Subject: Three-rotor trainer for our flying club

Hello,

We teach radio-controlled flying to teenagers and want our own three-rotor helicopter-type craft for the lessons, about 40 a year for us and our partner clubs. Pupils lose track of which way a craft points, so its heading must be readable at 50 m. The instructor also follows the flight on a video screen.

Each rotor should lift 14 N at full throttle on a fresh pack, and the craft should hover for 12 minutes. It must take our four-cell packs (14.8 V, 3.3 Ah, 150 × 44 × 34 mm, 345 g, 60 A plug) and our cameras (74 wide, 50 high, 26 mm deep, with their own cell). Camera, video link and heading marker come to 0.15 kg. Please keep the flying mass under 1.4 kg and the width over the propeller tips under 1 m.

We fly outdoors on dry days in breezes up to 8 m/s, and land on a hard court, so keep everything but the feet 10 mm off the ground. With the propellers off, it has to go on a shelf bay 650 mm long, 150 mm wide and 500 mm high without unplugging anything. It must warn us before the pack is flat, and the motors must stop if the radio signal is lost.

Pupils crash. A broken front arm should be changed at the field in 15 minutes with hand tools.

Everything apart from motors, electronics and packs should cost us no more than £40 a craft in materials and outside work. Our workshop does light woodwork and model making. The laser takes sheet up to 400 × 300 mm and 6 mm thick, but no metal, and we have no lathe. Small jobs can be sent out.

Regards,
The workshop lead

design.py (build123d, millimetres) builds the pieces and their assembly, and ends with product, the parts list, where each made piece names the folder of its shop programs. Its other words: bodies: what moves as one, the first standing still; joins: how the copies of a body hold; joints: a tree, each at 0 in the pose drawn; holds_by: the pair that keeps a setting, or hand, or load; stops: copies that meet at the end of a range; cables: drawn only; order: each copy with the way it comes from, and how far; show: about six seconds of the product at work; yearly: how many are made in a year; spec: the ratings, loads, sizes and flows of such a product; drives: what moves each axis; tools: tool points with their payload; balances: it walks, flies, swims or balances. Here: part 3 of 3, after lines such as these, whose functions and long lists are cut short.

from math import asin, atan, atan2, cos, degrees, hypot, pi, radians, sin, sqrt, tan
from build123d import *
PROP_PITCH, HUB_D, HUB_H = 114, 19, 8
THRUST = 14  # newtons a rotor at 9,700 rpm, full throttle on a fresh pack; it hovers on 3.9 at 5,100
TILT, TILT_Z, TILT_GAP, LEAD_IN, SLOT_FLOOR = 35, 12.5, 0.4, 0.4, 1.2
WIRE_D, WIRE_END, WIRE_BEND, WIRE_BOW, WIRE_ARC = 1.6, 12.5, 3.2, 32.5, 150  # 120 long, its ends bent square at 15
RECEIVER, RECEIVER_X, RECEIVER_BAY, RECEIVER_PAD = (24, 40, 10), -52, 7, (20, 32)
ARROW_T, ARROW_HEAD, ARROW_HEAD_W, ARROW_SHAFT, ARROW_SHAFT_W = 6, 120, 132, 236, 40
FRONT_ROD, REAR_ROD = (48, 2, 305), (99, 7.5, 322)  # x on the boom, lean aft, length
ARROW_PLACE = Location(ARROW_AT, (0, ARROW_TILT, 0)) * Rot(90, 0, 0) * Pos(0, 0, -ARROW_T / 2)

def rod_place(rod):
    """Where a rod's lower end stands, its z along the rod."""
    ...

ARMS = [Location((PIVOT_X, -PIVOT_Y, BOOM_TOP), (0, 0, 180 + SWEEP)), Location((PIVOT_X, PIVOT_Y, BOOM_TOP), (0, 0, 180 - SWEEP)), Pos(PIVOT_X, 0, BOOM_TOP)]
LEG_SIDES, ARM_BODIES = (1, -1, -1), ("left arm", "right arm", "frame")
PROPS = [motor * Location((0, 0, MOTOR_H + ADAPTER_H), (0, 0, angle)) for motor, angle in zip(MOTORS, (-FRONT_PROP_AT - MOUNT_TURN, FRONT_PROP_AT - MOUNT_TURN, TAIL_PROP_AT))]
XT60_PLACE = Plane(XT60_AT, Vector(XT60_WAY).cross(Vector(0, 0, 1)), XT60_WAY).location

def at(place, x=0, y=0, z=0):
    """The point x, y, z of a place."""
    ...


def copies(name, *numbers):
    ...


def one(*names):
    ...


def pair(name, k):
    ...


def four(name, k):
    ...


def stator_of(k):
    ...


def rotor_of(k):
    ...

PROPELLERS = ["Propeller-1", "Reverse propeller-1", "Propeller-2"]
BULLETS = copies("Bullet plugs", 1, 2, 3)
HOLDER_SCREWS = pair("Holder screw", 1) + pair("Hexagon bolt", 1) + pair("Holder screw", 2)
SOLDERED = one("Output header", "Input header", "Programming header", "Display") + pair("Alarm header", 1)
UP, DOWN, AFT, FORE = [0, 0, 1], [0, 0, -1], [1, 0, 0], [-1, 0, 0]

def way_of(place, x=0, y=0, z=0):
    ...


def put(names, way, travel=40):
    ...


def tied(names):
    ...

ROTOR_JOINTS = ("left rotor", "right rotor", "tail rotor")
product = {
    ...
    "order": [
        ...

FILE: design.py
        put(four("Lock nut", 1), DOWN),  # the pivots' nuts set 250 N and 0.75 N m of friction, of which the springs keep 0.5 when the wood dries by 0.1; those of the stops are only run up snug
        {"group": "tray", "steps": [
            {"put": ["Tray-1"]},
            put(pair("Tray holder", 1) + ["Camera shelf-1"], DOWN),
            put(one("Battery pad", "Camera pad"), UP),
            put(pair("Suspension wire", 1), FORE),
            *[{"put": [wire], "path": [[WIRE_END, 0, 0], [0, 40 * side, 0]]} for wire, side in zip(pair("Suspension wire", 2), (-1, 1))],
            {"group": "nose holder", "steps": [{"put": ["Nose holder-1"]}, put(pair("Tee nut", 1), DOWN)]},
            put(["@nose holder"], AFT),
            {"group": "tail holder", "steps": [{"put": ["Tail holder-1"]}, put(copies("Tee nut", 3, 4, 5, 6), DOWN)]},
            put(["@tail holder"], FORE),
        ]},
        put(["@tray"], DOWN),
        put(HOLDER_SCREWS, UP),  # with low-strength threadlocker
        *[step for k in (1, 2) for step in (
            {"group": f"motor {k}", "steps": [{"put": stator_of(k) + rotor_of(k)}, put([f"Motor mount-{k}"], DOWN), put(four("Mount screw", k), DOWN)]},
            put([f"@motor {k}"], UP),
            tied(pair("Mount tie", k)),
        )],
        {"group": "hinge base", "steps": [{"put": ["Tilt base-1"]}, put(["Lock nut-5"], FORE, 10)]},
        put(["@hinge base"], UP),
        tied(pair("Mount tie", 3)),
        {"group": "tail motor", "steps": [
            {"put": stator_of(3) + rotor_of(3)},
            put(["Tilt platform-1"], DOWN),
            put(four("Tail motor screw", 1), DOWN),
            put(["Servo horn-1"], FORE),
            put(pair("Horn screw", 1), FORE),
            put(one("Servo case", "Servo output"), FORE),  # centred first
            put(["Spline screw-1"], AFT, 50),  # through the barrel's bore
        ]},
        put(["@tail motor"], UP),
        put(["Hinge sleeve-1"], AFT, 50),
        put(["Hinge screw-1"], AFT, 50),  # tightened home on the sleeve; 1.8 stands through its lock nut
        tied(pair("Servo tie", 1)),
        *[step for arm in range(3) for step in (
            put([f"Leg-{arm + 1}"], way_of(ARMS[arm], y=LEG_SIDES[arm])),
            put([f"Speed controller-{arm + 1}"], way_of(ARMS[arm], y=-LEG_SIDES[arm])),
            tied(pair("Leg tie", arm + 1) + pair("Controller tie", arm + 1) + [f"Loom tie-{arm + 1}"]),
        )],
        put(BULLETS, DOWN),
        tied(pair("Plug tie", 1) + ["Tail plug tie-1"]),
        put(pair("Controller pad", 1) + one("Receiver pad", "Buzzer"), UP),
        # the pins are soldered from below; the stock KK2.1 firmware is then loaded through the programming header, and set to its tricopter mix
        {"group": "controller", "steps": [{"put": ["Flight controller-1"]}, put(SOLDERED, UP)]},
        put(["@controller"], UP),
        put(["Receiver-1"], UP),
        *[put([plug], UP) for plug in copies("Signal plug", *range(1, 10)) + pair("Alarm plug", 1)],
        *[{"put": [plug], "path": [[0, RECEIVER_BAY + 1, 0], [0, 0, 30]]} for plug in copies("Signal plug", *range(10, 15))],
        tied(["Lead tie-1"]),
        put(["Antenna post-1"], [0, -1, 0]),
        tied(pair("Leg tie", 4)),
        put(["Video transmitter-1"], [0, -1, 0]),
        tied(one("Lower post tie", "Upper post tie")),
        put(one("Antenna plug", "Antenna stem", "Antenna sleeve", "Antenna cap"), UP),
        {"put": ["Battery-1"], "path": [[0, 0, 4], [-170, 0, 0]]},  # slid in clear of the tape, and pressed down where the craft balances
        put(one("Camera body", "Camera front"), AFT),
        tied(one("Battery strap", "Camera strap")),
        put(["Balance plug-1"], [0, -1, 0]),  # this and the battery's plug come on the battery's leads
        put(["Camera plug-1"], FORE, 8),
        put(["Transmitter plug-1"], DOWN, 6),
        put(["Front rod-1"], way_of(rod_place(FRONT_ROD), z=1)),
        {"group": "arrow", "steps": [
            {"put": ["Arrow-1"]},
            put(["Arrow face-1"], way_of(ARROW_PLACE, z=-1)),
            put(["Arrow face-2"], way_of(ARROW_PLACE, z=1)),
            *[put([card], way_of(ARROW_PLACE, x=1), ARROW_SHAFT + 10) for card in one("Front panel", "Rear panel")],  # slid up the shaft from its tail
        ]},
        put(["@arrow"], way_of(rod_place(FRONT_ROD), z=1), 60),
        put(["Rear rod-1"], way_of(rod_place(REAR_ROD), z=1), 330),
        put(PROPELLERS, UP),
        put(copies("Propeller washer", 1, 2, 3), UP),
        put(copies("Propeller nut", 1, 2, 3), UP),
        put(["Harness plug-1"], UP),  # it comes on the harness
        put(["Battery plug-1"], way_of(XT60_PLACE, z=-1), 10),
    ],
    "show": [
        {"move": {"left fold": 35, "right fold": 35}, "seconds": 0.8},
        {"move": {"left fold": 0, "right fold": 0}, "seconds": 0.8},
        *[{"move": {**dict.fromkeys(ROTOR_JOINTS, turn), "tail tilt": tilt}, "seconds": seconds, "steady": True}
          for turn, tilt, seconds in ((720, 0, 1), (1800, TILT, 1), (3420, -TILT, 1.5), (4320, 0, 1))],
    ],
    "spec": {
        "grams": 1100,
        "volts": 14.8,
        "run_hours": 0.2,
        "loads": [{"on": name, "newtons": THRUST, "way": UP, "at": at(place, z=HUB_H / 2)} for name, place in zip(PROPELLERS, PROPS)],
    },
}
